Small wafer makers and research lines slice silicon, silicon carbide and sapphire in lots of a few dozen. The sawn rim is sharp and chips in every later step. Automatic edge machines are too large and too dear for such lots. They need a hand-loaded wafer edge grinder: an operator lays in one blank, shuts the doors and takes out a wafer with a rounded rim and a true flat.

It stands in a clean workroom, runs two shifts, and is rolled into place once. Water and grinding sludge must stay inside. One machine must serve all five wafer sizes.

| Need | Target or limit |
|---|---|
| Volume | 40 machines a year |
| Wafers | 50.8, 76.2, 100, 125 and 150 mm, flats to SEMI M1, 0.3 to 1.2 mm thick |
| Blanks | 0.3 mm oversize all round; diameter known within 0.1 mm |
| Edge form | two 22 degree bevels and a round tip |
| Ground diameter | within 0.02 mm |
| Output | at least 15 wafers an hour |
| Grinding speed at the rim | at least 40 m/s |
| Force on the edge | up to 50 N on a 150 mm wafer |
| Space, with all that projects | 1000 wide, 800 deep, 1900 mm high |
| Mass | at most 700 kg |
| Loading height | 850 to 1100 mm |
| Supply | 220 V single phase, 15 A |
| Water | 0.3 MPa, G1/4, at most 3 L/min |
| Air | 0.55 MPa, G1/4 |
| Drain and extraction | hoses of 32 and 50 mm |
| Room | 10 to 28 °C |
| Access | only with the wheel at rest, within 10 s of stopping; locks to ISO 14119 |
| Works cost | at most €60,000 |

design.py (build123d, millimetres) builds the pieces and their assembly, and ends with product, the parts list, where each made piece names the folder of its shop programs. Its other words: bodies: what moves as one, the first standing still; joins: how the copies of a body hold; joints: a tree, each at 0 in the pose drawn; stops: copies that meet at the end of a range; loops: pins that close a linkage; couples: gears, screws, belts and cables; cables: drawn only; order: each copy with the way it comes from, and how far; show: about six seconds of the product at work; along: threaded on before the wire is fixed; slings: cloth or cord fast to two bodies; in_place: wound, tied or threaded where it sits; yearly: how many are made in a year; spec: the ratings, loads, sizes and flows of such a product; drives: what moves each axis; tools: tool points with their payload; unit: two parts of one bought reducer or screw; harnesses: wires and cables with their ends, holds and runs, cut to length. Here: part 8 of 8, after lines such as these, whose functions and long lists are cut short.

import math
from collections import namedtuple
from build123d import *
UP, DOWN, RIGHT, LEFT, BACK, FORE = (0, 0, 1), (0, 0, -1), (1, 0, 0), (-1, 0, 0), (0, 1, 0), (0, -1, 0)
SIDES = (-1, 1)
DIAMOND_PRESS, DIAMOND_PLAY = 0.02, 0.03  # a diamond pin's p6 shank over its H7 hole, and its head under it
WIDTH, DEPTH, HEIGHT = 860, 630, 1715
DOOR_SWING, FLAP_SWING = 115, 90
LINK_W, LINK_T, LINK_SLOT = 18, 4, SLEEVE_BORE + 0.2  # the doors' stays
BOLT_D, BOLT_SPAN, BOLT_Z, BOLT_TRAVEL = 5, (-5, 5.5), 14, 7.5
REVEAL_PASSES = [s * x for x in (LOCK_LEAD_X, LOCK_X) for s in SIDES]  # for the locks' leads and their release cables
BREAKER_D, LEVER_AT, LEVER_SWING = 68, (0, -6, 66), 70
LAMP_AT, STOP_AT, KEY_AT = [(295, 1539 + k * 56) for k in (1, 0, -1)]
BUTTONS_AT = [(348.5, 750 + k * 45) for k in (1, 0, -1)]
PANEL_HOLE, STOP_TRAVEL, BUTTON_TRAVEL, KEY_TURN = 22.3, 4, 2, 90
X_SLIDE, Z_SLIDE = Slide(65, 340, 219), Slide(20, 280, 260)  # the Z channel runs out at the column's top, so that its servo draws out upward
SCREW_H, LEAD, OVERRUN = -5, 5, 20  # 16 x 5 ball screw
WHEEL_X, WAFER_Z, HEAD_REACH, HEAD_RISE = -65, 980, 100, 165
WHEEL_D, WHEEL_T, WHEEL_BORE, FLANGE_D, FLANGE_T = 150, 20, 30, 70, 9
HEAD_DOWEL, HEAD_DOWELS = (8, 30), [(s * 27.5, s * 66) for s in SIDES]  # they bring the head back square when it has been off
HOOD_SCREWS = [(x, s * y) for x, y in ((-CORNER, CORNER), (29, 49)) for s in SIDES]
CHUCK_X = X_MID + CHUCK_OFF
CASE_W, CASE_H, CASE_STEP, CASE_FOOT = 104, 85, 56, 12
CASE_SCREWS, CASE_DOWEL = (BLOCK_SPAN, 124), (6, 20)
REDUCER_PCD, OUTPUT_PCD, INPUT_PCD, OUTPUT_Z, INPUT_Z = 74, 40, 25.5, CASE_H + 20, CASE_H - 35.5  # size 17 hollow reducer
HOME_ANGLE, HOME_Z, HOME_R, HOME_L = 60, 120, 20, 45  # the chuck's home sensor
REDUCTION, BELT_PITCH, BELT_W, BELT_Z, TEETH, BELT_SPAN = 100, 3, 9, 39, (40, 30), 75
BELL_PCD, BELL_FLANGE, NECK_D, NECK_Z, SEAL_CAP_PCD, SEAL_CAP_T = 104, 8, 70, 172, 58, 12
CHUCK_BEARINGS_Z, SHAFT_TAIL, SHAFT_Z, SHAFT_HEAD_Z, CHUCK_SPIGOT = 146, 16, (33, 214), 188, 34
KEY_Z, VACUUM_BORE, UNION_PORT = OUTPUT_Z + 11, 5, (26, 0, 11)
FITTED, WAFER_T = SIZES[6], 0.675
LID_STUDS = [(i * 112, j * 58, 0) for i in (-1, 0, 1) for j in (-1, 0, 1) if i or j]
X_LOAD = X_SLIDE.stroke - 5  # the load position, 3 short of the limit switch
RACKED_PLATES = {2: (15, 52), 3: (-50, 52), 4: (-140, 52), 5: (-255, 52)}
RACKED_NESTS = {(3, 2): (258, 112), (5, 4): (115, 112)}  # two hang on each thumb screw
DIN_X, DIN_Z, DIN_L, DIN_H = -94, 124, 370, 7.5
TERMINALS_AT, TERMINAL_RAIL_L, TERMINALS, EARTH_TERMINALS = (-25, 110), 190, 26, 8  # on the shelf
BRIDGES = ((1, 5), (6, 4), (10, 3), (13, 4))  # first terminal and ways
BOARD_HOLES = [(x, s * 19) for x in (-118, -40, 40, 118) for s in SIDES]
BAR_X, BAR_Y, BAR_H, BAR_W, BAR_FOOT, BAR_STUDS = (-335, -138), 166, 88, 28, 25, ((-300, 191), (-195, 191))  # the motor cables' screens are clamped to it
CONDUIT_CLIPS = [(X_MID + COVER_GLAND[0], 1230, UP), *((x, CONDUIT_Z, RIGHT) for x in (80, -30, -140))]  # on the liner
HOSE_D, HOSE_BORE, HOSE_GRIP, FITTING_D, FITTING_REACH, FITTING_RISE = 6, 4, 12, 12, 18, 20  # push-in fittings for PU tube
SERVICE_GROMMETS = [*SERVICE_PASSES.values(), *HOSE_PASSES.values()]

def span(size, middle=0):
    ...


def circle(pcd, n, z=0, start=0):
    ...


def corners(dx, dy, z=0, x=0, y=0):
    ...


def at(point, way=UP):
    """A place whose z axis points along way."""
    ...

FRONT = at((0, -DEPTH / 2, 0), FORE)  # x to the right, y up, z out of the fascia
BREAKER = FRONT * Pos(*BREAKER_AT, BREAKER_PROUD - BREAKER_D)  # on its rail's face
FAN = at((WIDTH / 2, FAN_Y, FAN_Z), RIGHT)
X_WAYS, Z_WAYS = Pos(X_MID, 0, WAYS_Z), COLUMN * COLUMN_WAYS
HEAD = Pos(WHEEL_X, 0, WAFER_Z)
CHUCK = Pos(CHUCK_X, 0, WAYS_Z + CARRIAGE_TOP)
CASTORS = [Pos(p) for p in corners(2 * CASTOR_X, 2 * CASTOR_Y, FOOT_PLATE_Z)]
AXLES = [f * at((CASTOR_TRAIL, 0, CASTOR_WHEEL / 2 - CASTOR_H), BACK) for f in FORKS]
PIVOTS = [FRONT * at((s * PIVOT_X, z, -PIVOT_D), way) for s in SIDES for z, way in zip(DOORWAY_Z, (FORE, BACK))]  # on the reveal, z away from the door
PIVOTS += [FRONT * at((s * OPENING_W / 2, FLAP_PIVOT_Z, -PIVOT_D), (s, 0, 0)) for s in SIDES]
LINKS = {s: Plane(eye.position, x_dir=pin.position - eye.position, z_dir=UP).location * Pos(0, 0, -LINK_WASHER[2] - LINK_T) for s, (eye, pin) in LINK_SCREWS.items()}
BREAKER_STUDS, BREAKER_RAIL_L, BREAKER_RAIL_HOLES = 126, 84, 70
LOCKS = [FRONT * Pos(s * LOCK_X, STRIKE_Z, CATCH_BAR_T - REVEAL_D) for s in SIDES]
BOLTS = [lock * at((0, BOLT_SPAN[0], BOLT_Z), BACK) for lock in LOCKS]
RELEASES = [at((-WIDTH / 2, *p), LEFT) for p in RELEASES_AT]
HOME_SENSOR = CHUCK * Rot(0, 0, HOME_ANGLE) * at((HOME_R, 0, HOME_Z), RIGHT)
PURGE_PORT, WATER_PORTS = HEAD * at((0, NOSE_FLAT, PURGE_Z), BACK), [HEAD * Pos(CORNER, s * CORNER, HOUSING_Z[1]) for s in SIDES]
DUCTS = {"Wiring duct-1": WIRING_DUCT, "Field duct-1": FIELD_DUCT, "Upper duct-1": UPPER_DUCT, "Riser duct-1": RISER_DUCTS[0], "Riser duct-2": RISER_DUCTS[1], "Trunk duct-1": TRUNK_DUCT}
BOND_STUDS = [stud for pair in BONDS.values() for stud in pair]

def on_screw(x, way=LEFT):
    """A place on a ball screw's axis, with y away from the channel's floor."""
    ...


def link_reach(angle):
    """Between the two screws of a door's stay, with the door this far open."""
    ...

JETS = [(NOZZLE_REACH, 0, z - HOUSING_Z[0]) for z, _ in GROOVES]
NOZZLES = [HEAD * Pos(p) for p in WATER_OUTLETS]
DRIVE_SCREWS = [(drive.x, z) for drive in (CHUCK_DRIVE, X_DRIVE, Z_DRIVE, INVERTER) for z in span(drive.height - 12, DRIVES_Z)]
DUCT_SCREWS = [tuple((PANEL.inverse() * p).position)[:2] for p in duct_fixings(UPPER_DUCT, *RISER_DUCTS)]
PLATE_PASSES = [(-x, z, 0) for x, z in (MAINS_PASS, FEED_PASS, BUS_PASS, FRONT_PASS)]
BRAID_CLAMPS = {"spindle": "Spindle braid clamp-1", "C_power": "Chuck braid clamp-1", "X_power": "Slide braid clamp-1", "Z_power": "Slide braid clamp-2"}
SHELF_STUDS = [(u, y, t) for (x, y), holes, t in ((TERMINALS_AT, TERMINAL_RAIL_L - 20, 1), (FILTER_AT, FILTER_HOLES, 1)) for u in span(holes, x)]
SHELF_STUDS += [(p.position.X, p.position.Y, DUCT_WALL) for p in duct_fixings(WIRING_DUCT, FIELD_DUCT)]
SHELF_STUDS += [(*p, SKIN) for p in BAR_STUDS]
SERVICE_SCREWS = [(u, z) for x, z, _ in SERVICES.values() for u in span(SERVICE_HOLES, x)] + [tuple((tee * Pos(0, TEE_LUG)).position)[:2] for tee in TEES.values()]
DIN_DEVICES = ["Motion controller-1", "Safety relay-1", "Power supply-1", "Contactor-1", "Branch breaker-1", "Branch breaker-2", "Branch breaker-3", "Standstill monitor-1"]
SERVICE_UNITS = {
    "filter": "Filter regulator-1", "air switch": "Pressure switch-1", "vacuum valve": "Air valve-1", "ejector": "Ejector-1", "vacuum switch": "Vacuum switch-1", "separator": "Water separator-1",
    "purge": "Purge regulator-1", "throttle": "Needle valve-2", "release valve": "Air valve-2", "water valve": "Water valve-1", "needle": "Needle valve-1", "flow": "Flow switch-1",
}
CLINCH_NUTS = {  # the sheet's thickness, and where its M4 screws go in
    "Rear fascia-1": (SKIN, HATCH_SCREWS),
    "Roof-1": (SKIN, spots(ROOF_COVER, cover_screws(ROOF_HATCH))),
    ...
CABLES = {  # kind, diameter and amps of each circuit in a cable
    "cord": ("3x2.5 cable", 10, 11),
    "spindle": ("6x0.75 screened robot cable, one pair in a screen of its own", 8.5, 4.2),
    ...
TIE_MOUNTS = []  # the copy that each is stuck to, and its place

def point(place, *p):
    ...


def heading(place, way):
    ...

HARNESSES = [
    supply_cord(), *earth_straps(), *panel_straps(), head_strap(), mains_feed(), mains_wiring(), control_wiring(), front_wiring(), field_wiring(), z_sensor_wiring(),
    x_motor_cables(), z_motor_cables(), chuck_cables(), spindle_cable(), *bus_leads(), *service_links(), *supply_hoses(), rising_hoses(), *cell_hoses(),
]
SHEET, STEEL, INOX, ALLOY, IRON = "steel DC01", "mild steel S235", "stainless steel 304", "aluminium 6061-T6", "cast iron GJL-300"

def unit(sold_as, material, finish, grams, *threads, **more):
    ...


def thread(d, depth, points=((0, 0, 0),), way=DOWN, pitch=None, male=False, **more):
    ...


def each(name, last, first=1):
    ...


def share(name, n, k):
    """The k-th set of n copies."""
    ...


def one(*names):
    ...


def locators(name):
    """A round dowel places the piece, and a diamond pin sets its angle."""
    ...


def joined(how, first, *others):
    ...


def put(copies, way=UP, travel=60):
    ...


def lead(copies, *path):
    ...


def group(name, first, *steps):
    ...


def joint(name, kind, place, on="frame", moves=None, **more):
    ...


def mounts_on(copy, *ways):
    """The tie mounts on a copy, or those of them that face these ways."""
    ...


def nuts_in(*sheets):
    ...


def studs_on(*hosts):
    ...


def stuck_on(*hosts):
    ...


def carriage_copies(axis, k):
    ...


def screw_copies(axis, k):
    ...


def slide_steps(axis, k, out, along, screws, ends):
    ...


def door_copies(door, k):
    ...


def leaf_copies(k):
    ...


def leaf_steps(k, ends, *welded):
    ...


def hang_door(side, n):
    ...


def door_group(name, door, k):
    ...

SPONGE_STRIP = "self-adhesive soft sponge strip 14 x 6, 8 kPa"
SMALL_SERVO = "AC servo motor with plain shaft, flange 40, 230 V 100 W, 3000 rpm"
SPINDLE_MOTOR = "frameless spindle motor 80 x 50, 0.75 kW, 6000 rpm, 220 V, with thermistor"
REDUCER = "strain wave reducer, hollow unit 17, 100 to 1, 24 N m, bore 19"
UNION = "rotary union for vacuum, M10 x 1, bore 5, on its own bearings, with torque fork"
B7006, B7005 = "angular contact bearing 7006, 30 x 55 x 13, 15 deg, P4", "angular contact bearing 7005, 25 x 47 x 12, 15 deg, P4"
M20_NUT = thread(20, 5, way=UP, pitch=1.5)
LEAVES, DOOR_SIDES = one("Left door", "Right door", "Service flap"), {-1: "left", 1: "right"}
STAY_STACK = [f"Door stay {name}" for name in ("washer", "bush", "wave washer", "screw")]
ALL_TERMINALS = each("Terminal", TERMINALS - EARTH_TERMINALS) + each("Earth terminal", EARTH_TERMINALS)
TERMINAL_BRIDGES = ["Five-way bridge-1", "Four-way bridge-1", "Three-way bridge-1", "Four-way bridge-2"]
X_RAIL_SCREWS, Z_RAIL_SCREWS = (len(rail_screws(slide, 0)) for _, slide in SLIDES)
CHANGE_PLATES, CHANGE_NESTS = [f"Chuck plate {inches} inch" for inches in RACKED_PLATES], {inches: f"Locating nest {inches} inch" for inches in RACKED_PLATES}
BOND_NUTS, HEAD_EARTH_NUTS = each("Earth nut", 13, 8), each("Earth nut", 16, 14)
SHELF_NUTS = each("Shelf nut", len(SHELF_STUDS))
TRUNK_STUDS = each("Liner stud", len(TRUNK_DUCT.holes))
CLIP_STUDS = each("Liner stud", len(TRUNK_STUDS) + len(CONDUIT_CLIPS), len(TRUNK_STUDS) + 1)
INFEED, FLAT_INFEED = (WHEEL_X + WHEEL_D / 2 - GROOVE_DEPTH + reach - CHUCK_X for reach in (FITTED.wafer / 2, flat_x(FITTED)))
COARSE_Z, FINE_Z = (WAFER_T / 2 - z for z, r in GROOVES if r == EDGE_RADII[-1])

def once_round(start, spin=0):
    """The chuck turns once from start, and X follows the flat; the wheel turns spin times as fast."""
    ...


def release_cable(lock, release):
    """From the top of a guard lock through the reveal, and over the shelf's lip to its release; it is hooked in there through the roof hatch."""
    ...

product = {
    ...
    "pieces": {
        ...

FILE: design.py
        **{f"{name} diamond pin": unit(f"diamond locating pin, hardened, shank {d} p6, head {d - DIAMOND_PLAY:g}, {length} long", "stainless steel 440C", "stainless steel", grams)
           for name, (d, length), grams in (("Column", HEAD_DOWEL, 9.2), ("Head", HEAD_DOWEL, 9.2), ("Gear case", CASE_DOWEL, 3.5))},
        "Grease nipple": unit("straight cone-head grease nipple M6 x 1", "zinc steel", "zinc steel", 3.1, thread(6, 5.5, male=True)),
        "Lead clip": unit("cable clamp for a bundle of 5, screw M4", "PA6", "black plastic", 0.6),
        "Position sensor": unit("flat inductive sensor 8 x 8 x 17, 2.5 mm, PNP 24 V, IP68, with 3 m of cable", "PBT-GF30", "orange plastic", 5),
        "Chuck home sensor": unit("inductive sensor M8 x 1, 45 long, flush, 1.5 mm, PNP 24 V, IP67, with M8 plug", INOX, "stainless steel", 12, thread(8, HOME_L, way=UP, pitch=1, male=True)),
        "Home sensor nut": unit("lock nut M8 x 1, stainless", INOX, "stainless steel", 3, thread(8, 4, way=UP, pitch=1)),
        "Level switch": unit("optical level switch M12 x 1 with face seal, PNP 24 V, IP67, with 3 m of cable", "PSU", "light grey plastic", 6, thread(12, 14, pitch=1, male=True)),
        "Lead grommet": unit("split rubber cable bung, hole 20, 12 long, for three leads of 2.4", "rubber EPDM", "black rubber", 4),
        "Drain strainer": unit("drop-in slotted dome strainer 28, stainless", INOX, "stainless steel", 23),
        "Seam wiper": unit("self-adhesive rubber strip 24 x 1.5, 60 long", "rubber EPDM", "black rubber", 2.5),
        "Way bellows": unit("bellows way cover 242 x 70, 9 folds, 42 to 215 long", "rubber coated fabric", "black rubber", 260, flexible=True),
        "Spindle bearing outer ring": unit(B7006, "bearing steel 100Cr6", "ground steel", 52),
        "Spindle bearing inner ring": unit(B7006, "bearing steel 100Cr6", "ground steel", 63),
        "Chuck bearing outer ring": unit(B7005, "bearing steel 100Cr6", "ground steel", 35),
        "Chuck bearing inner ring": unit(B7005, "bearing steel 100Cr6", "ground steel", 43),
        "Spindle lock nut": unit("precision lock nut M30 x 1.5, 45 x 12, radial screws", "alloy steel 42CrMo4", "blackened steel", 76, thread(30, 12, way=UP, pitch=1.5)),
        "Chuck lock nut": unit("precision lock nut M25 x 1.5, 38 x 12, radial screws", "alloy steel 42CrMo4", "blackened steel", 55, thread(25, 12, way=UP, pitch=1.5)),
        "Wheel nut": unit("precision lock nut M20 x 1 left-hand, 32 x 10, radial screws, stainless", INOX, "stainless steel", 34, thread(20, 10, way=UP, pitch=1, left=True)),
        "V ring": unit("V-ring seal V-38A for a 36 to 38 shaft", "rubber NBR", "black rubber", 4),
        "Cover V ring": unit("V-ring seal for a 70 shaft", "rubber FKM", "black rubber", 10),
        "Diamond wheel": unit("metal-bond diamond edge wheel 150 x 20 x 30, six form grooves, 800 and 2000 grit", "aluminium body, diamond in bronze rim", "bronze", 1350),
        "Spindle motor stator": unit(SPINDLE_MOTOR, "electrical steel and copper", "copper", 1700),
        "Spindle motor rotor": unit(SPINDLE_MOTOR, "electrical steel", "steel", 470),
        "Cord gland": unit("nylon dome cable gland M20 x 1.5 for 6 to 12, IP68", "PA6", "grey plastic", 10, thread(20, 9, pitch=1.5, male=True)),
        "Spindle gland": unit("EMC cable gland M20 x 1.5 for 6 to 12, with a contact spring for the braid, IP68", "brass", "nickel", 45, thread(20, 9, pitch=1.5, male=True)),
        **{copy[:-2]: unit(f"EMC earthing P-clip for a cable of {CABLES[cable][1]:g}, 12 wide, screw M4, tinned", "brass", "tin", 4) for cable, copy in BRAID_CLAMPS.items()},
        "Cable gland": unit("nylon dome cable gland M20 x 1.5 with three-hole seal, IP68", "PA6", "grey plastic", 10, thread(20, 9, pitch=1.5, male=True)),  # a seal's holes are drawn as one
        "Conduit gland": unit("straight conduit gland M20 x 1.5 with three-hole cable seal, for corrugated conduit 14 x 19, IP68", "PA6", "black plastic", 12, thread(20, 9, pitch=1.5, male=True)),
        "Gland nut": unit("lock nut M20 x 1.5, nylon", "PA6", "grey plastic", 2, M20_NUT),
        "Sensor gland": unit("nylon dome cable gland M12 x 1.5 with three-hole seal, IP68", "PA6", "grey plastic", 4, thread(12, 9, pitch=1.5, male=True)),
        **dict.fromkeys(("Sensor gland nut", "Tube gland nut"), unit("lock nut M12 x 1.5, nylon", "PA6", "grey plastic", 1, thread(12, 5, way=UP, pitch=1.5))),
        "Conduit clip": unit("stand-off conduit clip 19 with snap lid, M4 insert", "PA6", "black plastic", 5, thread(4, 12, way=UP)),
        "Tie mount": unit("self-adhesive cable tie mount 20 x 20, for ties to 4.8", "PA6", "white plastic", 1.2),
        "Plate grommet": unit("open grommet, hole 25, bore 19, panel 2.5", "rubber EPDM", "black rubber", 3, flexible=True),
        "Service grommet": unit("open grommet, hole 12, bore 8, panel 2.5", "rubber EPDM", "black rubber", 0.8, flexible=True),
        "Reveal grommet": unit("open grommet, hole 8, bore 5, panel 3", "rubber EPDM", "black rubber", 0.4, flexible=True),
        "Reveal plug": unit("push-in rubber plug, hole 8, head 11", "rubber EPDM", "black rubber", 0.4, flexible=True),
        **{name: unit(f"push-in {kind} M10 x 1, tube 6, stainless", INOX, "stainless steel", grams, thread(10, 7, male=True))
           for name, kind, grams in (("Purge fitting", "fitting", 14), ("Water elbow", "swivel elbow", 30), ("Water tee", "swivel branch tee", 38))},
        "Tee": unit("push-in tee with mounting lug, tube 6", "PBT-GF30", "light grey plastic", 8),
        "Bulkhead elbow": unit("push-in bulkhead elbow M12 x 1 with face seal, tube 6, stainless", INOX, "stainless steel", 40, thread(12, 14, pitch=1, male=True)),
        **dict.fromkeys(("Bulkhead nut", "Level switch nut"), unit("lock nut M12 x 1, stainless", INOX, "stainless steel", 5, thread(12, 5, way=UP, pitch=1))),
        "Tube gland": unit("nylon dome cable gland M12 x 1.5 for 3 to 6.5, IP68", "PA6", "grey plastic", 4, thread(12, 9, pitch=1.5, male=True)),
        "Tray seal": unit("bonded sealing washer for M5, 10 x 1, stainless and EPDM", INOX, "stainless steel", 0.4),
        "Collar seal": unit("neutral-cure silicone sealant", "silicone", "grey rubber", 28),
        "Liner seal": unit(SPONGE_STRIP, "EPDM foam", "black rubber", 19),
        "Reducer housing": unit(REDUCER, "alloy steel", "grey steel", 680),
        "Reducer output": unit(REDUCER, "bearing steel", "bright steel", 200, thread(3, 4.5, circle(OUTPUT_PCD, 12, OUTPUT_Z - CASE_H))),
        "Reducer input": unit(REDUCER, "alloy steel", "bright steel", 120, thread(3, 4.5, circle(INPUT_PCD, 6, INPUT_Z - CASE_H), UP)),
        "Motor pulley": unit("flanged pulley with short hub, HTD 3M x 9, 30 teeth, bore 8", "aluminium", "aluminium", 22, thread(3, 6, [(10, 0, BELT_W + 4.5)], LEFT)),
        "Timing belt": unit("timing belt round-tooth 3 mm, 9 wide, endless, 255 long, 85 teeth", "rubber CR", "black rubber", 6),
        "Chuck servo": unit(SMALL_SERVO, "aluminium and steel", "black paint", 445),
        "Chuck servo shaft": unit(SMALL_SERVO, "steel C45", "steel", 35),
        "Parallel key": unit("parallel key DIN 6885 A, 5 x 5 x 16", "steel C45", "steel", 3),
        "Lip seal": unit("rotary shaft seal 30 x 47 x 7, type A, FKM", "rubber FKM", "black rubber", 12),
        "Rotary union body": unit(UNION, "aluminium", "aluminium", 40),
        "Rotary union rotor": unit(UNION, INOX, "stainless steel", 17, thread(10, 8, [(0, 0, SHAFT_Z[0])], UP, 1, True)),
        "Wafer": unit("silicon wafer 150 x 0.675 with flat", "silicon", "grey steel", 27, prop=True),
        "Thumb screw": unit("knurled thumb screw DIN 464, M6 x 20, stainless", INOX, "stainless steel", 30, thread(6, 20, male=True)),
        "Stowing thumb screw": unit("knurled thumb screw DIN 464, M6 x 30, stainless", INOX, "stainless steel", 32, thread(6, 30, male=True)),
        "Slide servo drive": unit("servo drive 0.4 kW, 230 V, 2.8 A, with safe torque off, safe brake control and safely limited speed, 40 x 168 x 170", "PC-ABS V0 on aluminium", "dark grey plastic", 1000),
        "Chuck servo drive": unit("servo drive 0.1 kW, 230 V, 0.9 A, with safe torque off and safely limited speed, 40 x 168 x 135", "PC-ABS V0 on aluminium", "dark grey plastic", 800),
        "Spindle inverter": unit("frequency inverter 0.75 kW, 230 V, 4.2 A, with DC braking and safe torque off, 72 x 143 x 138", "PC-ABS V0 on aluminium", "dark grey plastic", 1100),
        **{name: unit(f"top-hat rail 35 x 7.5, {length} long", "zinc steel", "zinc steel", round(0.36 * length)) for name, length in (("Breaker rail", BREAKER_RAIL_L), ("Control rail", DIN_L), ("Terminal rail", TERMINAL_RAIL_L))},
        "Rail end clamp": unit("end clamp for a 35 mm rail", "PA6", "grey plastic", 9),
        "Motion controller": unit("PLC CPU with two bus ports, 16 in, 10 out, 130 wide, 24 V", "PC-ABS V0", "dark grey plastic", 520),
        "Power supply": unit("power supply for a top-hat rail, 230 V to 24 V 5 A", "aluminium", "aluminium", 432),
        "Safety relay": unit("configurable safety relay, 14 safe inputs, 10 safe outputs with timers, 72 wide, 24 V 3 W", "PA6-GF30 V0", "yellow plastic", 380),
        "Standstill monitor": unit("sensorless safe standstill monitor for motors to 690 V, two safe outputs, 12.5 wide, 24 V 2 W", "PA6-GF30 V0", "yellow plastic", 130),
        "Contactor": unit("contactor with mirror contact, 3 x 25 A, 24 V DC coil", "PA6-GF30 V0", "light grey plastic", 254),
        "Branch breaker": unit("circuit breaker 1-pole 230 V, curve C", "PA6-GF30 V0", "light grey plastic", 95),  # one each of 4, 10 and 6 A
        "Terminal": unit("feed-through screw terminal 2.5 mm2, 24 A", "PA6 V0", "grey plastic", 7.3),
        "Earth terminal": unit("rail earth terminal 2.5 mm2", "PA6 V0", "green plastic", 10),
        "Mains filter": unit("mains filter 250 V 16 A, single phase", "zinc steel", "zinc steel", 320),
        **{f"{name}-way bridge": unit(f"plug-in bridge for rail terminals, {ways} ways, 24 A", "copper", "red plastic", 0.7 * ways) for name, ways in (("Three", 3), ("Four", 4), ("Five", 5))},
        **{copy[:-2]: unit(f"slotted wiring duct {d.width} x {d.height}, {d.length} long", "PVC", "grey plastic", round(0.002 * d.length * (d.width + d.height))) for copy, d in DUCTS.items()},
        **{f"{copy[:-2]} lid": unit(f"snap-on lid for wiring duct {d.width}, {d.length} long", "PVC", "grey plastic", round(0.0023 * d.length * d.width)) for copy, d in DUCTS.items()},
        "Filter regulator": unit("air filter-regulator with gauge, 0.05 to 0.85 MPa, tube 6", "aluminium", "light grey plastic", 290),
        "Purge regulator": unit("precision air regulator with gauge, 5 to 200 kPa, tube 6", "aluminium", "light grey plastic", 190),
        "Air valve": unit("pneumatic solenoid valve 2/2, shut at rest, tube 6, 24 V DC 3 W", "aluminium", "aluminium", 130),
        "Water valve": unit("water solenoid valve 2/2, shut at rest, tube 6, 24 V DC 6 W", INOX, "stainless steel", 380),
        "Pressure switch": unit("digital pressure switch 0 to 1 MPa, 24 V", "PBT-GF30", "light grey plastic", 60),
        "Vacuum switch": unit("digital vacuum switch 0 to -100 kPa, 24 V", "PBT-GF30", "light grey plastic", 60),
        "Flow switch": unit("water flow switch 0.5 to 4 L/min, 24 V", "PPS-GF40", "dark grey plastic", 110),
        "Ejector": unit("vacuum ejector, nozzle 1.0, -88 kPa, with non-return valve and silencer", "PBT-GF30", "black plastic", 40),
        "Water separator": unit("vacuum water separator, tube 6", "PC", "light grey plastic", 170),
        "Needle valve": unit("needle valve for water or air, tube 6", INOX, "stainless steel", 150),
        "Inlet union": unit("bulkhead union G1/4 female to tube 6, M20 x 1.5", INOX, "stainless steel", 75, thread(20, 14, pitch=1.5, male=True), thread(13.16, 12, [(0, 0, 14)], pitch=1.337)),
        "Inlet nut": unit("lock nut M20 x 1.5, stainless", INOX, "stainless steel", 10, M20_NUT),
    },
    "bodies": {
        "frame": ["Bed-1"],
        "x carriage": [
            *carriage_copies("X", 0), *each("Gear case screw", 4), *each("Reducer screw", 12), *each("Motor plate screw", 4), *each("Chuck servo screw", 4), *each("Chuck housing screw", 4),
            *each("Chuck bearing outer ring", 2), *each("Seal cap screw", 4), *locators("Gear case"), *one("Union screw", "Chuck home sensor", "Home sensor nut"), *each("Cover end", 2), *each("Cover end seal", 2), *each("Side shield", 4, 3),
            *one("Gear case", "Reducer housing", "Timing belt", "Motor plate", "Chuck servo", "Chuck housing", "Seal cap", "Lip seal", "Rotary union body", "Carriage cover", "Cover V ring", "Conduit gland", "Gland nut", "Tube gland", "Tube gland nut"),
            *each("Cover lid", 2), *each("Lid seal", 2), *[copy for name in ("Lid stud", "Lid washer", "Lid nut") for copy in each(name, 2 * len(LID_STUDS))],
        ],
        "x screw": screw_copies("X", 0),
        "chuck": [
            *each("Drive flange screw", 12), *each("Chuck bearing inner ring", 2), *each("Chuck plate screw", 3),
            *one("Chuck shaft", "Reducer output", "Drive flange", "Parallel key", "Key set screw", "Index screw", "Chuck lock nut", "Splash skirt", "Skirt O ring", "Chuck O ring", "Chuck plate", "Wafer", "Rotary union rotor"),
        ],
        "reducer input": [*one("Reducer input", "Reducer pulley"), *each("Pulley screw", 6)],
        "chuck motor": one("Chuck servo shaft", "Motor pulley", "Pulley set screw"),
        "z carriage": [
            *carriage_copies("Z", 1), *each("Side shield", 2), *each("Spindle housing screw", 6), *locators("Head"), *each("Spindle bearing outer ring", 4), *each("Nose screw", 6), *each("Top cap screw", 4),
            *one("Water elbow", "Water tee", "Top cap O ring", "Head earth stud"), HEAD_EARTH_NUTS[0], *each("Hood screw", len(HOOD_SCREWS)), *each("Nozzle O ring", 2),
            *one("Front nozzle", "Rear nozzle", "Nose O ring"), *each("Nozzle plug", 2), *each("Water tube", 2),
            *one("Spindle housing", "Outer spacer", "Nose cap", "Air ring", "Seal cover", "Spindle motor stator", "Top cap", "Spindle gland", "Purge fitting", "Hood top", "Hood band"),
        ],
        "z screw": screw_copies("Z", 1),
        "wheel": [
            *each("Spindle bearing inner ring", 4), *each("V ring", 2),
            *one("Wheel shaft", "Inner spacer", "Spindle lock nut", "Inner flinger", "Outer flinger", "Diamond wheel", "Wheel flange", "Wheel nut", "Spindle motor rotor"),
        ],
        "left door": [*door_copies("Left door-1", 0), "Meeting seal-1"],
        "right door": door_copies("Right door-1", 1),
        "left stay": ["Door stay-1"],
        "right stay": ["Door stay-2"],
        "left lock": ["Guard lock bolt-1"],
        "right lock": ["Guard lock bolt-2"],
        "flap": [*one("Service flap", "Flap brace"), *each("Flap stay", 2), *leaf_copies(2)],
        "emergency stop": ["Emergency stop head-1"],
        "start button": ["Start button-1"],
        "stop button": ["Stop button-1"],
        "vacuum button": ["Vacuum button-1"],
        "key switch": ["Key switch cylinder-1"],
        "breaker": ["Breaker lever-1"],
        "fan": ["Fan rotor-1"],
        **{f"castor {k}": [f"Castor fork-{k}"] for k in range(1, 5)},
        **{f"castor wheel {k}": [f"Castor wheel-{k}"] for k in range(1, 5)},
    },
    "joins": [
        # Frame: MIG fillets
        *[[f"{name}-{2 * i + j + 1}", other, "weld"] for i in (0, 1) for j in (0, 1) for name, others in (
            ("Post", (f"Sill-{j + 1}", f"Base rail-{i + 1}", f"Side rail-{i + 1}", f"Side rail-{i + 3}", f"Bed rail-{j + 1}", f"Roof rail-{j + 1}")),
            ("Foot plate", (f"Sill-{j + 1}", f"Base rail-{i + 1}")), ("Bed pad", (f"Bed rail-{j + 1}",))) for other in others],
        *[[rail, sill, "weld"] for rail in each("Base rail", 2) for sill in each("Sill", 2)],
        # Sheet work: TIG stitches, tight seams in the wet cell, discharge-welded studs
        *joined("weld", "Front fascia-1", *each("Door reveal", 2), *one("Left gore", "Right gore", "Flap reveal", "Flap lintel"), *each("Fascia bracket", 4), *each("Pivot plate", 8), *each("Breaker stud", 2)),
        *joined("weld", "Rear fascia-1", "Left gore-2", "Right gore-2", *each("Fascia bracket", 8, 5)),
        *joined("weld", "Door reveal-1", "Pivot plate-1", "Pivot plate-3"),
        *joined("weld", "Door reveal-2", "Pivot plate-2", "Pivot plate-4", "Catch bar-1", *each("Reveal lug", 2)),
        *joined("weld", "Flap reveal-1", *each("Pivot plate", 8, 5)),
        *[j for k, leaf in enumerate(LEAVES) for j in joined("weld", leaf, f"Strike-{k + 1}", *share("Pivot sleeve", 2, k), *([f"Drip lip-{k + 1}", f"Door lug-{k + 1}", *share("Pane stud", 8, k)] if k < 2 else [*each("Flap stay", 2), "Flap brace-1"]))],
        *joined("weld", "Flap brace-1", *each("Flap stay", 2)),
        *joined("weld", "Splash tray-1", *each("Tray collar", 2), *one("Chamber liner", "Drain spigot", "Sill apron")),
        ["Exhaust stub-1", "Chamber liner-1", "weld"],
        [*each("Tray collar", 2), "weld"],
        *joined("weld", "Hood top-1", *one("Hood band", "Front nozzle", "Rear nozzle")),
        *[[f"Nozzle plug-{k}", f"{side} nozzle-1", "weld"] for k, side in ((1, "Front"), (2, "Rear"))],
        *joined("weld", "Carriage cover-1", *each("Cover end", 2)),
        *[j for k in (0, 1) for j in joined("weld", f"Cover end-{k + 1}", *share("Lid stud", len(LID_STUDS), k))],
        *joined("press", "Shelf-1", *each("Plate stud", 4), *each("Shelf stud", len(SHELF_STUDS)), *each("Board standoff", len(BOARD_HOLES)), "Clinched earth stud-1"),
        ["Clinched earth stud-2", "Mounting plate-1", "press"],
        *joined("weld", "Chamber liner-1", *TRUNK_STUDS, *CLIP_STUDS),
        *[[stud, host, "weld"] for stud, host in zip(each("Earth stud", 10), ("Door reveal-2", "Rear fascia-1", "Post-4", "Bed rail-2", *(host for host, _, _ in BOND_STUDS)))],
        *[[f"Tie mount-{k}", host, "glue"] for k, (host, _) in enumerate(TIE_MOUNTS, 1)],
        *[[duct.replace("-", " lid-"), duct, "snap"] for duct in DUCTS],
        *[[bridge, f"Terminal-{first + k}", "press"] for bridge, (first, ways) in zip(TERMINAL_BRIDGES, BRIDGES) for k in range(ways)],
        *joined("snap", "Mounting plate-1", *each("Plate grommet", len(PLATE_PASSES))),
        *joined("snap", "Service plate-1", *each("Service grommet", len(SERVICE_GROMMETS))),
        *joined("press", "Door reveal-1", *each("Reveal plug", len(REVEAL_PASSES))),
        *joined("snap", "Door reveal-2", *each("Reveal grommet", len(REVEAL_PASSES))),
        *joined("weld", "Drip pan-1", *each("Pan stud", 3)),
        # Bought bushes, dowels, clinched parts, seals and the free bearings are drawn as fitted, without their interference
        *[[f"Pivot bush-{k}", f"Pivot sleeve-{k}", "press"] for k in range(1, 7)],
        *[j for sheet in CLINCH_NUTS for j in joined("press", sheet, *nuts_in(sheet))],
        *joined("press", "Tool rack-1", *each("Rack nut", 2)),
        *joined("press", "Bed-1", *locators("Column"), *each("Buffer pin", 2), "Lead grommet-1"),
        *joined("press", "Column-1", *each("Buffer pin", 4, 3)),
        *[[f"Buffer-{k}", f"Buffer pin-{k}", "press"] for k in range(1, 5)],
        *joined("press", "X carriage-1", *locators("Gear case")),
        *joined("press", "Z carriage-1", *locators("Head")),
        ["Drain strainer-1", "Splash tray-1", "rests"],
        *joined("press", "Nest stand-1", *each("Nest dowel", 2)),
        *joined("press", "Wheel shaft-1", *one("Spindle motor rotor", "Outer flinger"), *each("V ring", 2), *each("Spindle bearing inner ring", 4)),
        *joined("press", "Chuck shaft-1", *each("Chuck bearing inner ring", 2)),
        ["Cover V ring-1", "Chuck housing-1", "press"],
        ["Lip seal-1", "Seal cap-1", "press"],
        *[[f"Free support bearing-{k}", f"{axis} ball screw-1", "press"] for k, axis in ((1, "X"), (2, "Z"))],
        *[[f"Coupling-{k}", f"{axis} {shaft}-1", "clamp"] for k, axis in ((1, "X"), (2, "Z")) for shaft in ("ball screw", "servo shaft")],
        ["Liner seal-1", "Chamber liner-1", "glue"],
        *joined("glue", "Collar seal-1", "Bed-1", *each("Tray collar", 2)),
        *joined("glue", "Spindle housing-1", "Spindle motor stator-1", *each("Water tube", 2)),
        ["Seam wiper-1", "Sill apron-1", "glue"],
        *[j for k in (1, 2) for j in ([f"Pane seal-{k}", LEAVES[k - 1], "glue"], *joined("glue", f"Cover end-{k}", f"Cover end seal-{k}", f"Lid seal-{k}"))],
        *[[f"Door seal-{k}", f"Door reveal-{k}", "glue"] for k in (1, 2)],
        ["Meeting seal-1", "Left door-1", "glue"],
        *joined("glue", "Doorway seal-1", *each("Door reveal", 2)),
        *joined("clamp", "Touch panel-1", *each("Touch panel clamp", 4)),
        ["Touch screen-1", "Touch panel-1", "glue"],
        *joined("clamp", "Drain hose-1", *each("Hose clip", 2)),
        *joined("press", "Drain hose-1", *one("Drain spigot", "Drain outlet")),  # it is pushed on, and its clips squeeze it
        *[j for k, rail in enumerate(one("Breaker rail", "Control rail", "Terminal rail")) for j in joined("clamp", rail, *share("Rail end clamp", 2, k))],
        ["Wafer-1", "Chuck plate-1", "rests"],  # at work the vacuum holds it
    ],
    "joints": [
        joint("x axis", "slide", X_WAYS * on_screw(0, RIGHT), moves="x carriage", range=span(2 * X_SLIDE.stroke)),
        joint("x screw", "hinge", X_WAYS * on_screw(0)),
        joint("z axis", "slide", Z_WAYS * on_screw(0, RIGHT), moves="z carriage", range=span(2 * Z_SLIDE.stroke)),
        joint("z screw", "hinge", Z_WAYS * on_screw(0)),
        joint("wheel", "hinge", HEAD, "z carriage"),
        joint("chuck", "hinge", CHUCK * Pos(0, 0, NECK_Z), "x carriage"),
        joint("reducer input", "hinge", CHUCK * Pos(0, 0, INPUT_Z), "x carriage"),
        joint("chuck motor", "hinge", CHUCK * Pos(BELT_SPAN, 0, CASE_STEP), "x carriage"),
        # A magnet holds each door shut, and the friction of its stay keeps it where it is put
        joint("left door", "hinge", PIVOTS[0], range=[0, DOOR_SWING], holds_by="hand", after={"left lock": BOLT_TRAVEL}),
        joint("right door", "hinge", PIVOTS[3], range=[0, DOOR_SWING], holds_by="hand", after={"right lock": BOLT_TRAVEL}),
        *[joint(f"{side} lock", "slide", place, range=[0, BOLT_TRAVEL]) for side, place in zip(DOOR_SIDES.values(), BOLTS)],
        *[joint(f"{side} stay", "hinge", LINKS[s], f"{side} door") for s, side in DOOR_SIDES.items()],
        joint("flap", "hinge", PIVOTS[5], range=[0, FLAP_SWING], holds_by=one("Friction washer", "Flap stay")),
        joint("emergency stop", "slide", FRONT * at((*STOP_AT, 0), DOWN), range=[0, STOP_TRAVEL]),
        *[joint(f"{name} button", "slide", FRONT * at((*p, 0), DOWN), range=[0, BUTTON_TRAVEL]) for name, p in zip(("start", "stop", "vacuum"), BUTTONS_AT)],
        joint("key switch", "hinge", FRONT * at((*KEY_AT, 0), DOWN), range=[0, KEY_TURN]),
        joint("breaker", "hinge", BREAKER * at(LEVER_AT, LEFT), range=[0, LEVER_SWING], holds_by=one("Breaker lever", "Main breaker")),
        joint("fan", "hinge", FAN),
        *[joint(f"castor {k}", "hinge", place) for k, place in enumerate(CASTORS, 1)],
        *[joint(f"castor wheel {k}", "hinge", place, f"castor {k}") for k, place in enumerate(AXLES, 1)],
    ],
    "stops": [
        *[{"joint": name, "at": s * slide.stroke, "between": [f"Nut holder-{k + 1}", f"Buffer-{2 * k + n}"]} for k, (name, slide) in enumerate((("x axis", X_SLIDE), ("z axis", Z_SLIDE))) for n, s in enumerate(SIDES, 1)],
        *[{"joint": name, "at": 0, "between": [f"Strike-{k}", f"Magnetic catch-{k}"]} for k, name in enumerate(("left door", "right door", "flap"), 1)],
        *[{"joint": f"{side} door", "at": DOOR_SWING, "between": [f"Door stay-{k}", f"Door stay bush-{2 * k}"]} for k, side in enumerate(DOOR_SIDES.values(), 1)],
        *[{"joint": "flap", "at": FLAP_SWING, "between": [f"Flap stay-{k}", f"Stay screw-{k}"]} for k in (1, 2)],
    ],
    "loops": [{"between": [f"{side} stay", "frame"], "type": "slot", "at": point(LINKS[s], link_reach(0), 0, LINK_T / 2), "axis": UP, "along": heading(LINKS[s], RIGHT)} for s, side in DOOR_SIDES.items()],
    "couples": [
        {"follows": "x screw", "drive": "x axis", "ratio": 360 / LEAD, "between": one("X ball screw", "X ball nut"), "unit": True},
        {"follows": "z screw", "drive": "z axis", "ratio": 360 / LEAD, "between": one("Z ball screw", "Z ball nut"), "unit": True},
        {"follows": "reducer input", "drive": "chuck", "ratio": -REDUCTION, "between": one("Reducer input", "Reducer output"), "unit": True},
        {"follows": "chuck motor", "drive": "reducer input", "between": one("Motor pulley", "Reducer pulley"), "belt": "Timing belt-1"},
    ],
    "slings": [[copy, "frame", body] for k, body in enumerate(("x carriage", "z carriage")) for copy in share("Way bellows", 2, k)],  # pleated cloth, screwed to both
    "drives": [
        {"joint": "x axis", "by": one("X servo", "X servo shaft"), "rated": 1400, "peak": 4200, "speed": 100, "brake": False},
        {"joint": "z axis", "by": one("Z servo", "Z servo shaft"), "rated": 1400, "peak": 4200, "speed": 50, "brake": True},
        {"joint": "wheel", "by": one("Spindle motor stator", "Spindle motor rotor"), "rated": 1.2, "peak": 1.8, "speed": 36000, "brake": False},
        {"joint": "chuck", "by": one("Chuck servo", "Chuck servo shaft"), "rated": 24, "peak": 54, "speed": 120, "brake": False},
        {"joint": "fan", "by": one("Fan frame", "Fan rotor"), "rated": 0.002, "peak": 0.004, "speed": 24000, "brake": False},
        *[{"joint": f"{side} lock", "by": [f"Guard lock-{k}", f"Guard lock bolt-{k}"], "rated": 4, "peak": 8, "speed": 150, "brake": False} for k, side in enumerate(DOOR_SIDES.values(), 1)],
    ],
    "harnesses": HARNESSES,
    "cables": list(map(release_cable, LOCKS, RELEASES)),
    "tools": [
        {"on": "Chuck plate-1", "at": [CHUCK_X, 0, WAFER_Z], "payload_kg": 0.1},  # a 150 x 1.2 sapphire wafer
        {"on": "Wheel shaft-1", "at": [WHEEL_X, 0, WAFER_Z], "payload_kg": 1.5},  # what a steel-bodied wheel weighs more
    ],
    # The screws of slides, wheel head, chuck unit, pivots and door stays go in with medium thread locker; those of chuck plate, hood and covers take none.
    "order": [
        {"put": each("Foot plate", 4)},
        put(each("Sill", 2)),
        put(each("Base rail", 2)),
        put(each("Post", 4)),
        *[put([f"Side rail-{k}", f"Side rail-{k + 2}"], way) for k, way in ((1, LEFT), (2, RIGHT))],
        *[put([f"Bed rail-{k}", f"Roof rail-{k}"], way) for k, way in ((1, FORE), (2, BACK))],
        put(each("Bed pad", 4)),
        put("Earth stud-3", LEFT),
        put("Earth stud-4", BACK),
        *studs_on("Side rail-3", "Side rail-4", "Roof rail-2"),
        *stuck_on("Sill-2", "Side rail-2", "Post-4", "Bed rail-2"),
        *[put([f"Castor {part}-{k}" for part in ("plate", "fork", "wheel")], DOWN) for k in range(1, 5)],
        *[lead(each("Castor bolt", 16)[k::2], (0, 0, -12.5), (0, s * 120, 0), (0, 0, -100)) for k, s in enumerate(SIDES)],
        *[step for k in range(1, 5) for step in (group(f"foot {k}", f"Levelling foot-{k}", put(f"Foot lock nut-{k}")), put(f"@foot {k}", DOWN))],
        group("service plate", "Service plate-1", put([*SERVICE_UNITS.values(), *each("Tee", 3)], FORE), put(each("Service screw", len(SERVICE_SCREWS)), FORE, 80),
              put(each("Service grommet", len(SERVICE_GROMMETS)) + mounts_on("Service plate-1"), BACK)),
        group("services", "Drip pan-1", put(each("Pan stud", 3)), put("@service plate"), put(each("Plate nut", 7, 5) + mounts_on("Drip pan-1"))),
        lead("@services", (0, 0, 3), (0, 0, 52), (0, -600, 0)),
        *[lead(each("Drip pan screw", 4)[k::2], (0, 0, 70), (0, s * 200, 0)) for k, s in enumerate(SIDES)],
        group("wet cell", "Splash tray-1", put("Tray collar-1"), put("Tray collar-2"), put("Drain spigot-1", DOWN), put("Sill apron-1"), put("Chamber liner-1"), put(["Exhaust stub-1", *TRUNK_STUDS], BACK), put(CLIP_STUDS, FORE),
              put(one("Seam wiper", "Drain strainer")), put("Level switch-1", FORE), put("Level switch nut-1", BACK)),
        group("wheel shaft", "Wheel shaft-1", put("Inner flinger-1", UP, 200),
              *[put([f"Spindle bearing outer ring-{k}", f"Spindle bearing inner ring-{k}"], UP, 200) for k in (1, 2)],
              put(one("Inner spacer", "Outer spacer"), UP, 200),
              *[put([f"Spindle bearing outer ring-{k}", f"Spindle bearing inner ring-{k}"], UP, 200) for k in (3, 4)],
              put("Spindle lock nut-1", UP, 100), put("Spindle motor rotor-1"), put("V ring-2", DOWN, 90)),
        group("hood", "Hood top-1", put(one("Front nozzle", "Rear nozzle"), DOWN), put(each("Nozzle plug", 2), DOWN), put("Hood band-1", DOWN)),
        group("spindle", "Spindle housing-1", put(each("Water tube", 2), UP, 220), put("Spindle motor stator-1", UP, 110), put("@wheel shaft", DOWN, 200),
              *[put(copy, DOWN, 100) for copy in ("Nose O ring-1", "Nose cap-1", "Air ring-1", "V ring-1", "Seal cover-1", each("Nose screw", 6), "Outer flinger-1")],
              put("Purge fitting-1", BACK), *[put(copy, DOWN, 100) for copy in (each("Nozzle O ring", 2), "@hood", each("Hood screw", len(HOOD_SCREWS)))],
              *[put(copy, DOWN) for copy in one("Diamond wheel", "Wheel flange", "Wheel nut")],
              put("Top cap O ring-1"), put("Top cap-1"), put([*each("Top cap screw", 4), *one("Water elbow", "Water tee", "Spindle gland", "Head earth stud")])),
        group("column", "Column-1", *slide_steps("Z", 1, RIGHT, UP, each("Rail screw", X_RAIL_SCREWS + Z_RAIL_SCREWS, X_RAIL_SCREWS + 1), each("Bellows plate", 3, 2)),
              *[put(copies, way) for k, way in enumerate((BACK, FORE)) for copies in (f"Side shield-{k + 1}", share("Shield screw", 2, 2 + k))],
              put(locators("Head"), RIGHT), put("@spindle", RIGHT), put(each("Spindle housing screw", 6), RIGHT, 180),
              put("Column cover-1", LEFT), put(each("Column cover screw", 6), LEFT), put("Column cap-1"), put(each("Column cap screw", 4))),
        group("rear guard", "Rear way guard-1", put("Cable gland-2", BACK), put("Gland nut-6", FORE)),
        group("seal cap", "Seal cap-1", put("Lip seal-1")),
        group("chuck shaft", "Chuck shaft-1", put("@seal cap", DOWN, 170)),  # the lip passes the bearings' shoulder on a fitting sleeve
        group("chuck spindle", "Chuck housing-1", *[put([f"Chuck bearing outer ring-{k}", f"Chuck bearing inner ring-{k}"]) for k in (1, 2)],
              put("@chuck shaft", UP, 170), put(each("Seal cap screw", 4)), put("Chuck lock nut-1", DOWN, 120), lead("Parallel key-1", (0, -6, 0), (0, 0, -100))),
        group("chuck motor", "Motor plate-1", put(one("Chuck servo", "Chuck servo shaft")), put(each("Chuck servo screw", 4), UP, 100), put("Motor pulley-1", DOWN), put("Pulley set screw-1", RIGHT)),
        group("chuck unit", "Gear case-1", put(one("Reducer housing", "Reducer output", "Reducer input")), put(each("Reducer screw", 12)), put("Reducer pulley-1", DOWN), put(each("Pulley screw", 6), DOWN),
              put("Drive flange-1"), put(each("Drive flange screw", 12)), put("Index screw-1", heading(HOME_SENSOR, UP)), put("@chuck motor", UP, 120), put(each("Motor plate screw", 4), UP, 110), {"put": ["Timing belt-1"], "in_place": "wound"},
              put("@chuck spindle", UP, 130), put(each("Chuck housing screw", 4), UP, 150), put("Key set screw-1", FORE), put(one("Rotary union body", "Rotary union rotor"), DOWN),
              put("Union screw-1", FORE), *[put(copy, heading(HOME_SENSOR, UP)) for copy in one("Chuck home sensor", "Home sensor nut")]),
        group("carriage cover", "Carriage cover-1", put("Cover end-1", LEFT), put("Cover end-2", RIGHT), *[put(share("Lid stud", len(LID_STUDS), k), way) for k, way in enumerate((LEFT, RIGHT))],
              put(each("Cover end seal", 2), DOWN), put("Lid seal-1", LEFT), put("Lid seal-2", RIGHT),
              put(one("Conduit gland", "Tube gland"), BACK), put(one("Gland nut", "Tube gland nut"), FORE)),
        group("skirt", "Splash skirt-1", put("Skirt O ring-1")),
        group("core", "Bed-1", lead(mounts_on("Bed-1", LEFT), (-70, 0, 0), (0, 0, -150)), put([*mounts_on("Bed-1", BACK, DOWN), "Bed earth stud-1"], BACK),
              put("@wet cell", UP, 160), put(each("Tray seal", 4)), put(each("Tray screw", 4)), {"put": ["Collar seal-1"], "in_place": "poured"}, put("Lead grommet-1"),
              *slide_steps("X", 0, UP, RIGHT, each("Rail screw", X_RAIL_SCREWS), one("Bellows plate", "Nest stand")),
              put(locators("Gear case")), put("@chuck unit", UP, 700), put(each("Gear case screw", 4)),
              put("Side shield-3", FORE), put("Side shield-4", BACK), put("@carriage cover", UP, 300), put(each("Shield screw", 2), FORE), put(each("Shield screw", 4, 3), BACK),
              put("Cover V ring-1", UP, 80), put("@skirt"), put("Chuck O ring-1"), put("Chuck plate-1"), put(each("Chuck plate screw", 3)), put(locators("Column")), put("@column", UP, 750),
              *[lead(share("Column bolt", 2, k), (0, 0, rise), (0, -400, 0)) for k, rise in enumerate((75, 135))], put(each("Nest dowel", 2)), put("Locating nest-1"), put("Thumb screw-1"),
              lead("@rear guard", (0, 30, 0), (0, 0, 550)), lead(share("Way guard screw", 6, 1), (0, 45, 0), (0, 0, 550)),
              put(each("Bulkhead elbow", 3), BACK), put(each("Conduit clip", len(CONDUIT_CLIPS)) + each("Bulkhead nut", 3), FORE, 30), put("Liner seal-1")),
        lead("@core", (0, 0, 5), (0, -700, 0)),
        *[lead(each("Bed bolt", 4)[k::2], (0, 0, -100), (0, s * 200, 0)) for k, s in enumerate(SIDES)],
        group("drain", "Drain hose-1", put("Hose clip-1"), put("Hose clip-2", BACK)),
        lead("@drain", (0, 0, -180), (0, 300, 0)),
        group("rack", "Tool rack-1", put(nuts_in("Tool rack-1") + each("Rack nut", 2), BACK)),
        put("@rack", FORE),
        put(each("Tool rack screw", 2) + one(*CHANGE_PLATES), FORE),
        *[put(one(*map(CHANGE_NESTS.get, layer)), FORE) for layer in zip(*RACKED_NESTS)],
        put(each("Stowing screw", len(RACKED_PLATES)) + each("Stowing thumb screw", len(RACKED_NESTS)), FORE),

        group("terminals", "Terminal rail-1", *[put(copy, RIGHT, 250) for copy in ALL_TERMINALS], put("Rail end clamp-5", LEFT), put("Rail end clamp-6", RIGHT), *map(put, TERMINAL_BRIDGES)),
        group("mounting plate", "Mounting plate-1", put(["Clinched earth stud-2", *each("Plate grommet", len(PLATE_PASSES))], FORE),
              put("Control rail-1", BACK), put(each("DIN rail screw", 4, 3), BACK), put("Rail end clamp-4", RIGHT, 460), *[put(copy, RIGHT, 460) for copy in DIN_DEVICES[::-1]], put("Rail end clamp-3", RIGHT, 100),
              put([*each("Slide servo drive", 2), *one("Chuck servo drive", "Spindle inverter")], BACK), put(each("Drive mounting screw", len(DRIVE_SCREWS)), BACK, 190),
              put(["Upper duct-1", *each("Riser duct", 2)], BACK), put(each("Duct screw", len(DUCT_SCREWS)), BACK, 80)),
        group("electrics", "Shelf-1", put([*each("Plate stud", 4), *each("Shelf stud", len(SHELF_STUDS)), *each("Board standoff", len(BOARD_HOLES)), "Clinched earth stud-1"], DOWN), *stuck_on("Shelf-1"),
              put(one("Mains filter", "Wiring duct", "Field duct", "Interface board")), put("@terminals"), put(SHELF_NUTS[: -len(BAR_STUDS)] + each("Board screw", len(BOARD_HOLES))),
              put("@mounting plate"), put(each("Plate nut", 4))),
        put("@electrics", BACK, 600),
        *[put(each("Shelf shim", 4)[k::2], way) for k, way in enumerate((FORE, BACK))],
        *[lead(f"Shelf screw-{k}", (-30 * i, 0, 0), (0, 0, 25), (0, 120 * j, 0)) for k, (i, j, _) in enumerate(corners(2, 2), 1)],
        lead(["Spindle gland-2", "Conduit gland-2", "Sensor gland-1"], (0, 0, -11), (0, -600, 0)),
        lead("Cable gland-1", (0, 0, -11), (10, 0, 0), (0, -600, 0)),
        put(["Gland nut-2", *each("Gland nut", 5, 4), "Sensor gland nut-1"]),
        put("Trunk duct-1", BACK),
        put(each("Trunk nut", 3), BACK),
        *stuck_on("Splash tray-1", "Chamber liner-1"),
        lead("Front way guard-1", (0, -40, 0), (40, 0, 0), (0, -250, 0)),
        put(share("Way guard screw", 6, 0), FORE, 250),
        *[lead(copies, (20 * s, 0, 0), (0, -450, 0)) for k, s in enumerate(SIDES) for copies in (share("Lid washer", len(LID_STUDS), k), f"Cover lid-{k + 1}", share("Lid nut", len(LID_STUDS), k))],
        put("Earth bolt-1", UP, 300),
        *[lead(nut, (0, 0, rise), (0, -400, 0)) for nut, rise in zip(HEAD_EARTH_NUTS[::-1], (-30, -30, 60))],
        group("right panel", "Right panel-1", *studs_on("Right panel-1"), put(one("Fan frame", "Fan rotor"), LEFT), put("Fan guard-1", RIGHT), put(each("Fan screw", 4), RIGHT), put(each("Fan nut", 4) + mounts_on("Right panel-1"), LEFT)),
        put("@right panel", RIGHT),
        group("left panel", "Left panel-1", *studs_on("Left panel-1"), put(each("Lock release", 2), LEFT), put(each("Release nut", 2), RIGHT)),
        put("@left panel", LEFT),
        group("roof", "Roof-1", *studs_on("Roof-1"), put(nuts_in("Roof-1"), DOWN)),
        put("@roof"),
        *[lead(share("Panel shim", 4, k), (-22 * i, 0, 0), (0, 60 * j, 0)) for k, (i, j, _) in enumerate(corners(2, 2))],
        *[lead(each("Panel shim", 19 + 3 * k, 17 + 3 * k), (0, 0, -25), (0, 60 * s, 0)) for k, s in enumerate(SIDES)],
        *[put(share("Side panel screw", 4, k) + share("Side panel screw", 4, k + 2) + share("Roof screw", 3, k), way) for k, way in enumerate((FORE, BACK))],
        *[lead(nut, [reach * v for v in heading(place, UP)], (0, 0, 200)) for nut, (_, place, _), reach in zip(BOND_NUTS, BOND_STUDS, (110, 50, 110, 50))],
        lead(BOND_NUTS[4], (0, 0, -80), (0, 200, 0)),
        lead(BOND_NUTS[5], (0, -20, 0), (0, 0, -50), (0, 200, 0)),
        door_group("left door", "Left door-1", 0),
        door_group("right door", "Right door-1", 1),
        group("flap", "Service flap-1", put("Flap brace-1", BACK), *leaf_steps(2, (LEFT, RIGHT), *each("Flap stay", 2))),
        group("breaker rail", "Breaker rail-1", put(one("Main breaker", "Breaker lever"), LEFT, 70), put("Rail end clamp-1", LEFT), put("Rail end clamp-2", RIGHT)),
        group("breaker", "Breaker bracket-1", put(nuts_in("Breaker bracket-1"), BACK), put("@breaker rail", FORE, 70), put(each("DIN rail screw", 2), FORE, 90), *stuck_on("Breaker bracket-1")),
        group("lintel", "Flap lintel-1", put(nuts_in("Flap lintel-1"))),
        group("catch bar", "Catch bar-1", put(nuts_in("Catch bar-1"), BACK)),
        group("front", "Front fascia-1", put(one("Left gore", "Right gore")), put(["Door reveal-1", "Flap reveal-1"], BACK), put("Door reveal-2", BACK), put("@lintel", BACK), put("@catch bar", BACK),
              put([*each("Reveal lug", 2), *each("Fascia bracket", 4), *each("Pivot plate", 8), *each("Breaker stud", 2), "Earth stud-1"], BACK, 100),
              put(each("Reveal grommet", len(REVEAL_PASSES)) + each("Reveal plug", len(REVEAL_PASSES)), UP, 20), put(["Doorway seal-1", *mounts_on("Front fascia-1")], BACK), put("Earth nut-1", UP, 20),
              put([*each("Door seal", 2), "Catch plate-1"], FORE), put(each("Catch plate screw", 2), DOWN), put(each("Magnetic catch", 3), FORE), put(each("Catch screw", 3), BACK),
              *[put([f"Guard lock-{k}", f"Guard lock bolt-{k}"], FORE) for k in (1, 2)], put(each("Guard lock screw", 4), FORE),
              hang_door("left", 1), put("Meeting seal-1", RIGHT, 20), hang_door("right", 2), lead("@flap", (0, -45, 0), (0, 0, 50), (0, -120, 0)),
              *[put(f"Pivot screw-{k}", way, 25) for k, way in enumerate((DOWN, UP, DOWN, UP, LEFT, RIGHT), 1)],
              put(each(STAY_STACK[0], 4), BACK), put(each("Door stay", 2), BACK), *[lead(each(name, 4), (0, 0, -20), (0, 200, 0)) for name in STAY_STACK[1:]],
              put(each("Stay spacer", 2), BACK), *[put(f"{name}-{k}", way) for k, way in ((1, RIGHT), (2, LEFT)) for name in ("Friction washer", "Wave washer", "Stay screw")],
              put("Stay nut-1", LEFT, 15), put("Stay nut-2", RIGHT, 15),
              put(one("Touch panel", "Touch screen"), FORE), *[lead(share("Touch panel clamp", 2, k), (s * 6, 0, 0), (0, 80, 0)) for k, s in enumerate(SIDES)], put(one("Power lamp", "Stop disc"), FORE),
              put(one("Emergency stop body", "Emergency stop head"), FORE), put(one("Key switch body", "Key switch collar", "Key switch cylinder"), FORE),
              *[put([f"Button body-{k}", f"{name} button-1"], FORE) for k, name in enumerate(("Start", "Stop", "Vacuum"), 1)],
              put(each("Panel nut", 6), BACK), put("Emergency stop contacts-1", BACK), put("@breaker", BACK), put(each("Breaker nut", 2), BACK, 80)),
        lead("Wafer-1", (0, 0, 10), (20, 0, 0), (0, -450, 0)),  # for the trial run
        lead("@front", (0, -28, 0), (0, 0, 21.5), (0, -170, 0)),
        put(share("Fascia screw", 4, 0), RIGHT, 15),
        put(share("Fascia screw", 4, 1), LEFT, 15),
        lead("Earth nut-5", (0, 0, 50), (0, 200, 0)),
        lead("Earth nut-6", (0, 20, 0), (0, 0, 30), (0, 450, 0)),
        put(["Earth nut-4", "Earth nut-7"], BACK),
        put("Trunk duct lid-1", BACK),
        put("Field duct lid-1", UP, 20),
        lead("Wiring duct lid-1", (0, 0, 19), (0, 300, 0)),
        put(["Upper duct lid-1", *each("Riser duct lid", 2)], BACK, 320),
        group("cable bar", "Cable bar-1", put(nuts_in("Cable bar-1"), DOWN)),
        lead("@cable bar", (0, 0, 40), (0, 200, 0)),
        lead(SHELF_NUTS[-len(BAR_STUDS) :], (0, 0, 50), (0, 200, 0)),
        *[lead(copies, (0, 0, 20), (0, 200, 0)) for copies in (list(BRAID_CLAMPS.values()), each("Braid clamp screw", len(BRAID_CLAMPS)))],
        group("rear", "Rear fascia-1", put(["Left gore-2", "Right gore-2"]), put(each("Fascia bracket", 8, 5) + nuts_in("Rear fascia-1") + ["Earth stud-2"], FORE), put([*each("Inlet union", 2), "Drain outlet-1", "Cord gland-1"], BACK),
              put([*each("Inlet nut", 2), "Drain nut-1", "Gland nut-3"], FORE)),
        put("@rear", BACK, 130),
        lead(share("Fascia screw", 4, 2), (-305, 0, 0), (0, 150, 0)),
        lead(share("Fascia screw", 4, 3), (120, 0, 0), (0, 150, 0)),
        lead("Earth nut-2", (0, -20, 0), (-100, 0, 0), (0, 150, 0)),
        lead("Earth nut-3", (-120, 0, 0), (0, 200, 0)),
        put(one("Upper rear cover", "Middle rear cover", "Lower rear cover"), BACK),
        put(each("Contact washer", 6), BACK),
        put(each("Rear cover screw", 18), BACK),
        put("Roof cover-1"),
        put(each("Contact washer", 8, 7)),
        put(each("Roof cover screw", 6)),
    ],
    "show": [
        {"move": {"breaker": LEVER_SWING, "key switch": KEY_TURN, "left lock": BOLT_TRAVEL, "right lock": BOLT_TRAVEL}, "seconds": 0.2},
        {"move": {"left door": DOOR_SWING, "right door": DOOR_SWING, "start button": BUTTON_TRAVEL}, "seconds": 0.7},
        {"move": {"x axis": X_LOAD, "z axis": Z_SLIDE.stroke - 5}, "seconds": 0.7},
        {"move": {"x axis": 0, "z axis": FINE_Z}, "seconds": 0.6},
        {"move": {"x axis": INFEED}, "seconds": 0.2},
        *once_round(0),
        {"move": {"x axis": 0}, "seconds": 0.2},
        {"move": {"left door": 0, "right door": 0, "start button": 0}, "seconds": 0.7},
        {"move": {"key switch": 0, "left lock": 0, "right lock": 0}, "seconds": 0.1},
        {"move": {"z axis": COARSE_Z, "wheel": 1440}, "seconds": 0.2},
        {"move": {"x axis": INFEED, "wheel": 3600}, "seconds": 0.2, "steady": True},
        *once_round(360, 10),
        {"move": {"x axis": 0, "wheel": 7920}, "seconds": 0.2},
    ],
    "spec": {
        "size": [WIDTH, None, HEIGHT],
        "grams": 600000,
        "volts": 220,
        "watts": 2200,
        "wafer": FITTED.wafer,
        "rpm": 6000,
        "bar": 5.5,
        "range_c": [10, 28],
        "wetted": [  # what the water runs through or over; the painted column and the plated head stand in its mist
            *one("Splash tray", "Chamber liner", "Sill apron", "Chuck plate", "Hood top", "Hood band", "Front nozzle", "Rear nozzle", "Carriage cover", "Splash skirt", "Locating nest"),
            *one("Wheel shaft", "Wheel flange", "Wheel nut", "Outer flinger", "Seal cover", "Nose cap", "Front way guard", "Rear way guard"), *each("Water tube", 2), *each("Cover lid", 2),
        ],
        "meets": ["water"],
        "flows": [
            *[{"of": "water", "bar": 3, "in": point(port, 0, 3, FITTING_RISE), "out": point(nozzle, JETS[0]), "bore": HOSE_BORE - 0.5} for port, nozzle in zip(WATER_PORTS, NOZZLES)],  # as far as the last jet
            {"of": "air", "bar": 1, "in": point(CHUCK, UNION_PORT[0] - 2, *UNION_PORT[1:]), "out": [CHUCK_X, 0, WAFER_Z - 2], "bore": HOSE_BORE - 0.5},
        ],
        "loads": [  # the most that the wheel may put on the rim of a 6 inch wafer
            {"on": copy, "newtons": 50, "way": list(way), "at": [x, 0, WAFER_Z]} for copy, way, x in (("Diamond wheel-1", LEFT, WHEEL_X + WHEEL_D / 2), ("Chuck plate-1", RIGHT, CHUCK_X - FITTED.chuck / 2))
        ],
        "mates": [["Chuck plate-1", "wafer chuck 150", [CHUCK_X, 0, WAFER_Z], list(UP)], ["Wafer-1", "wafer 150"], ["Inlet union-1", "G1/4"], ["Inlet union-2", "G1/4"]],
    },
}
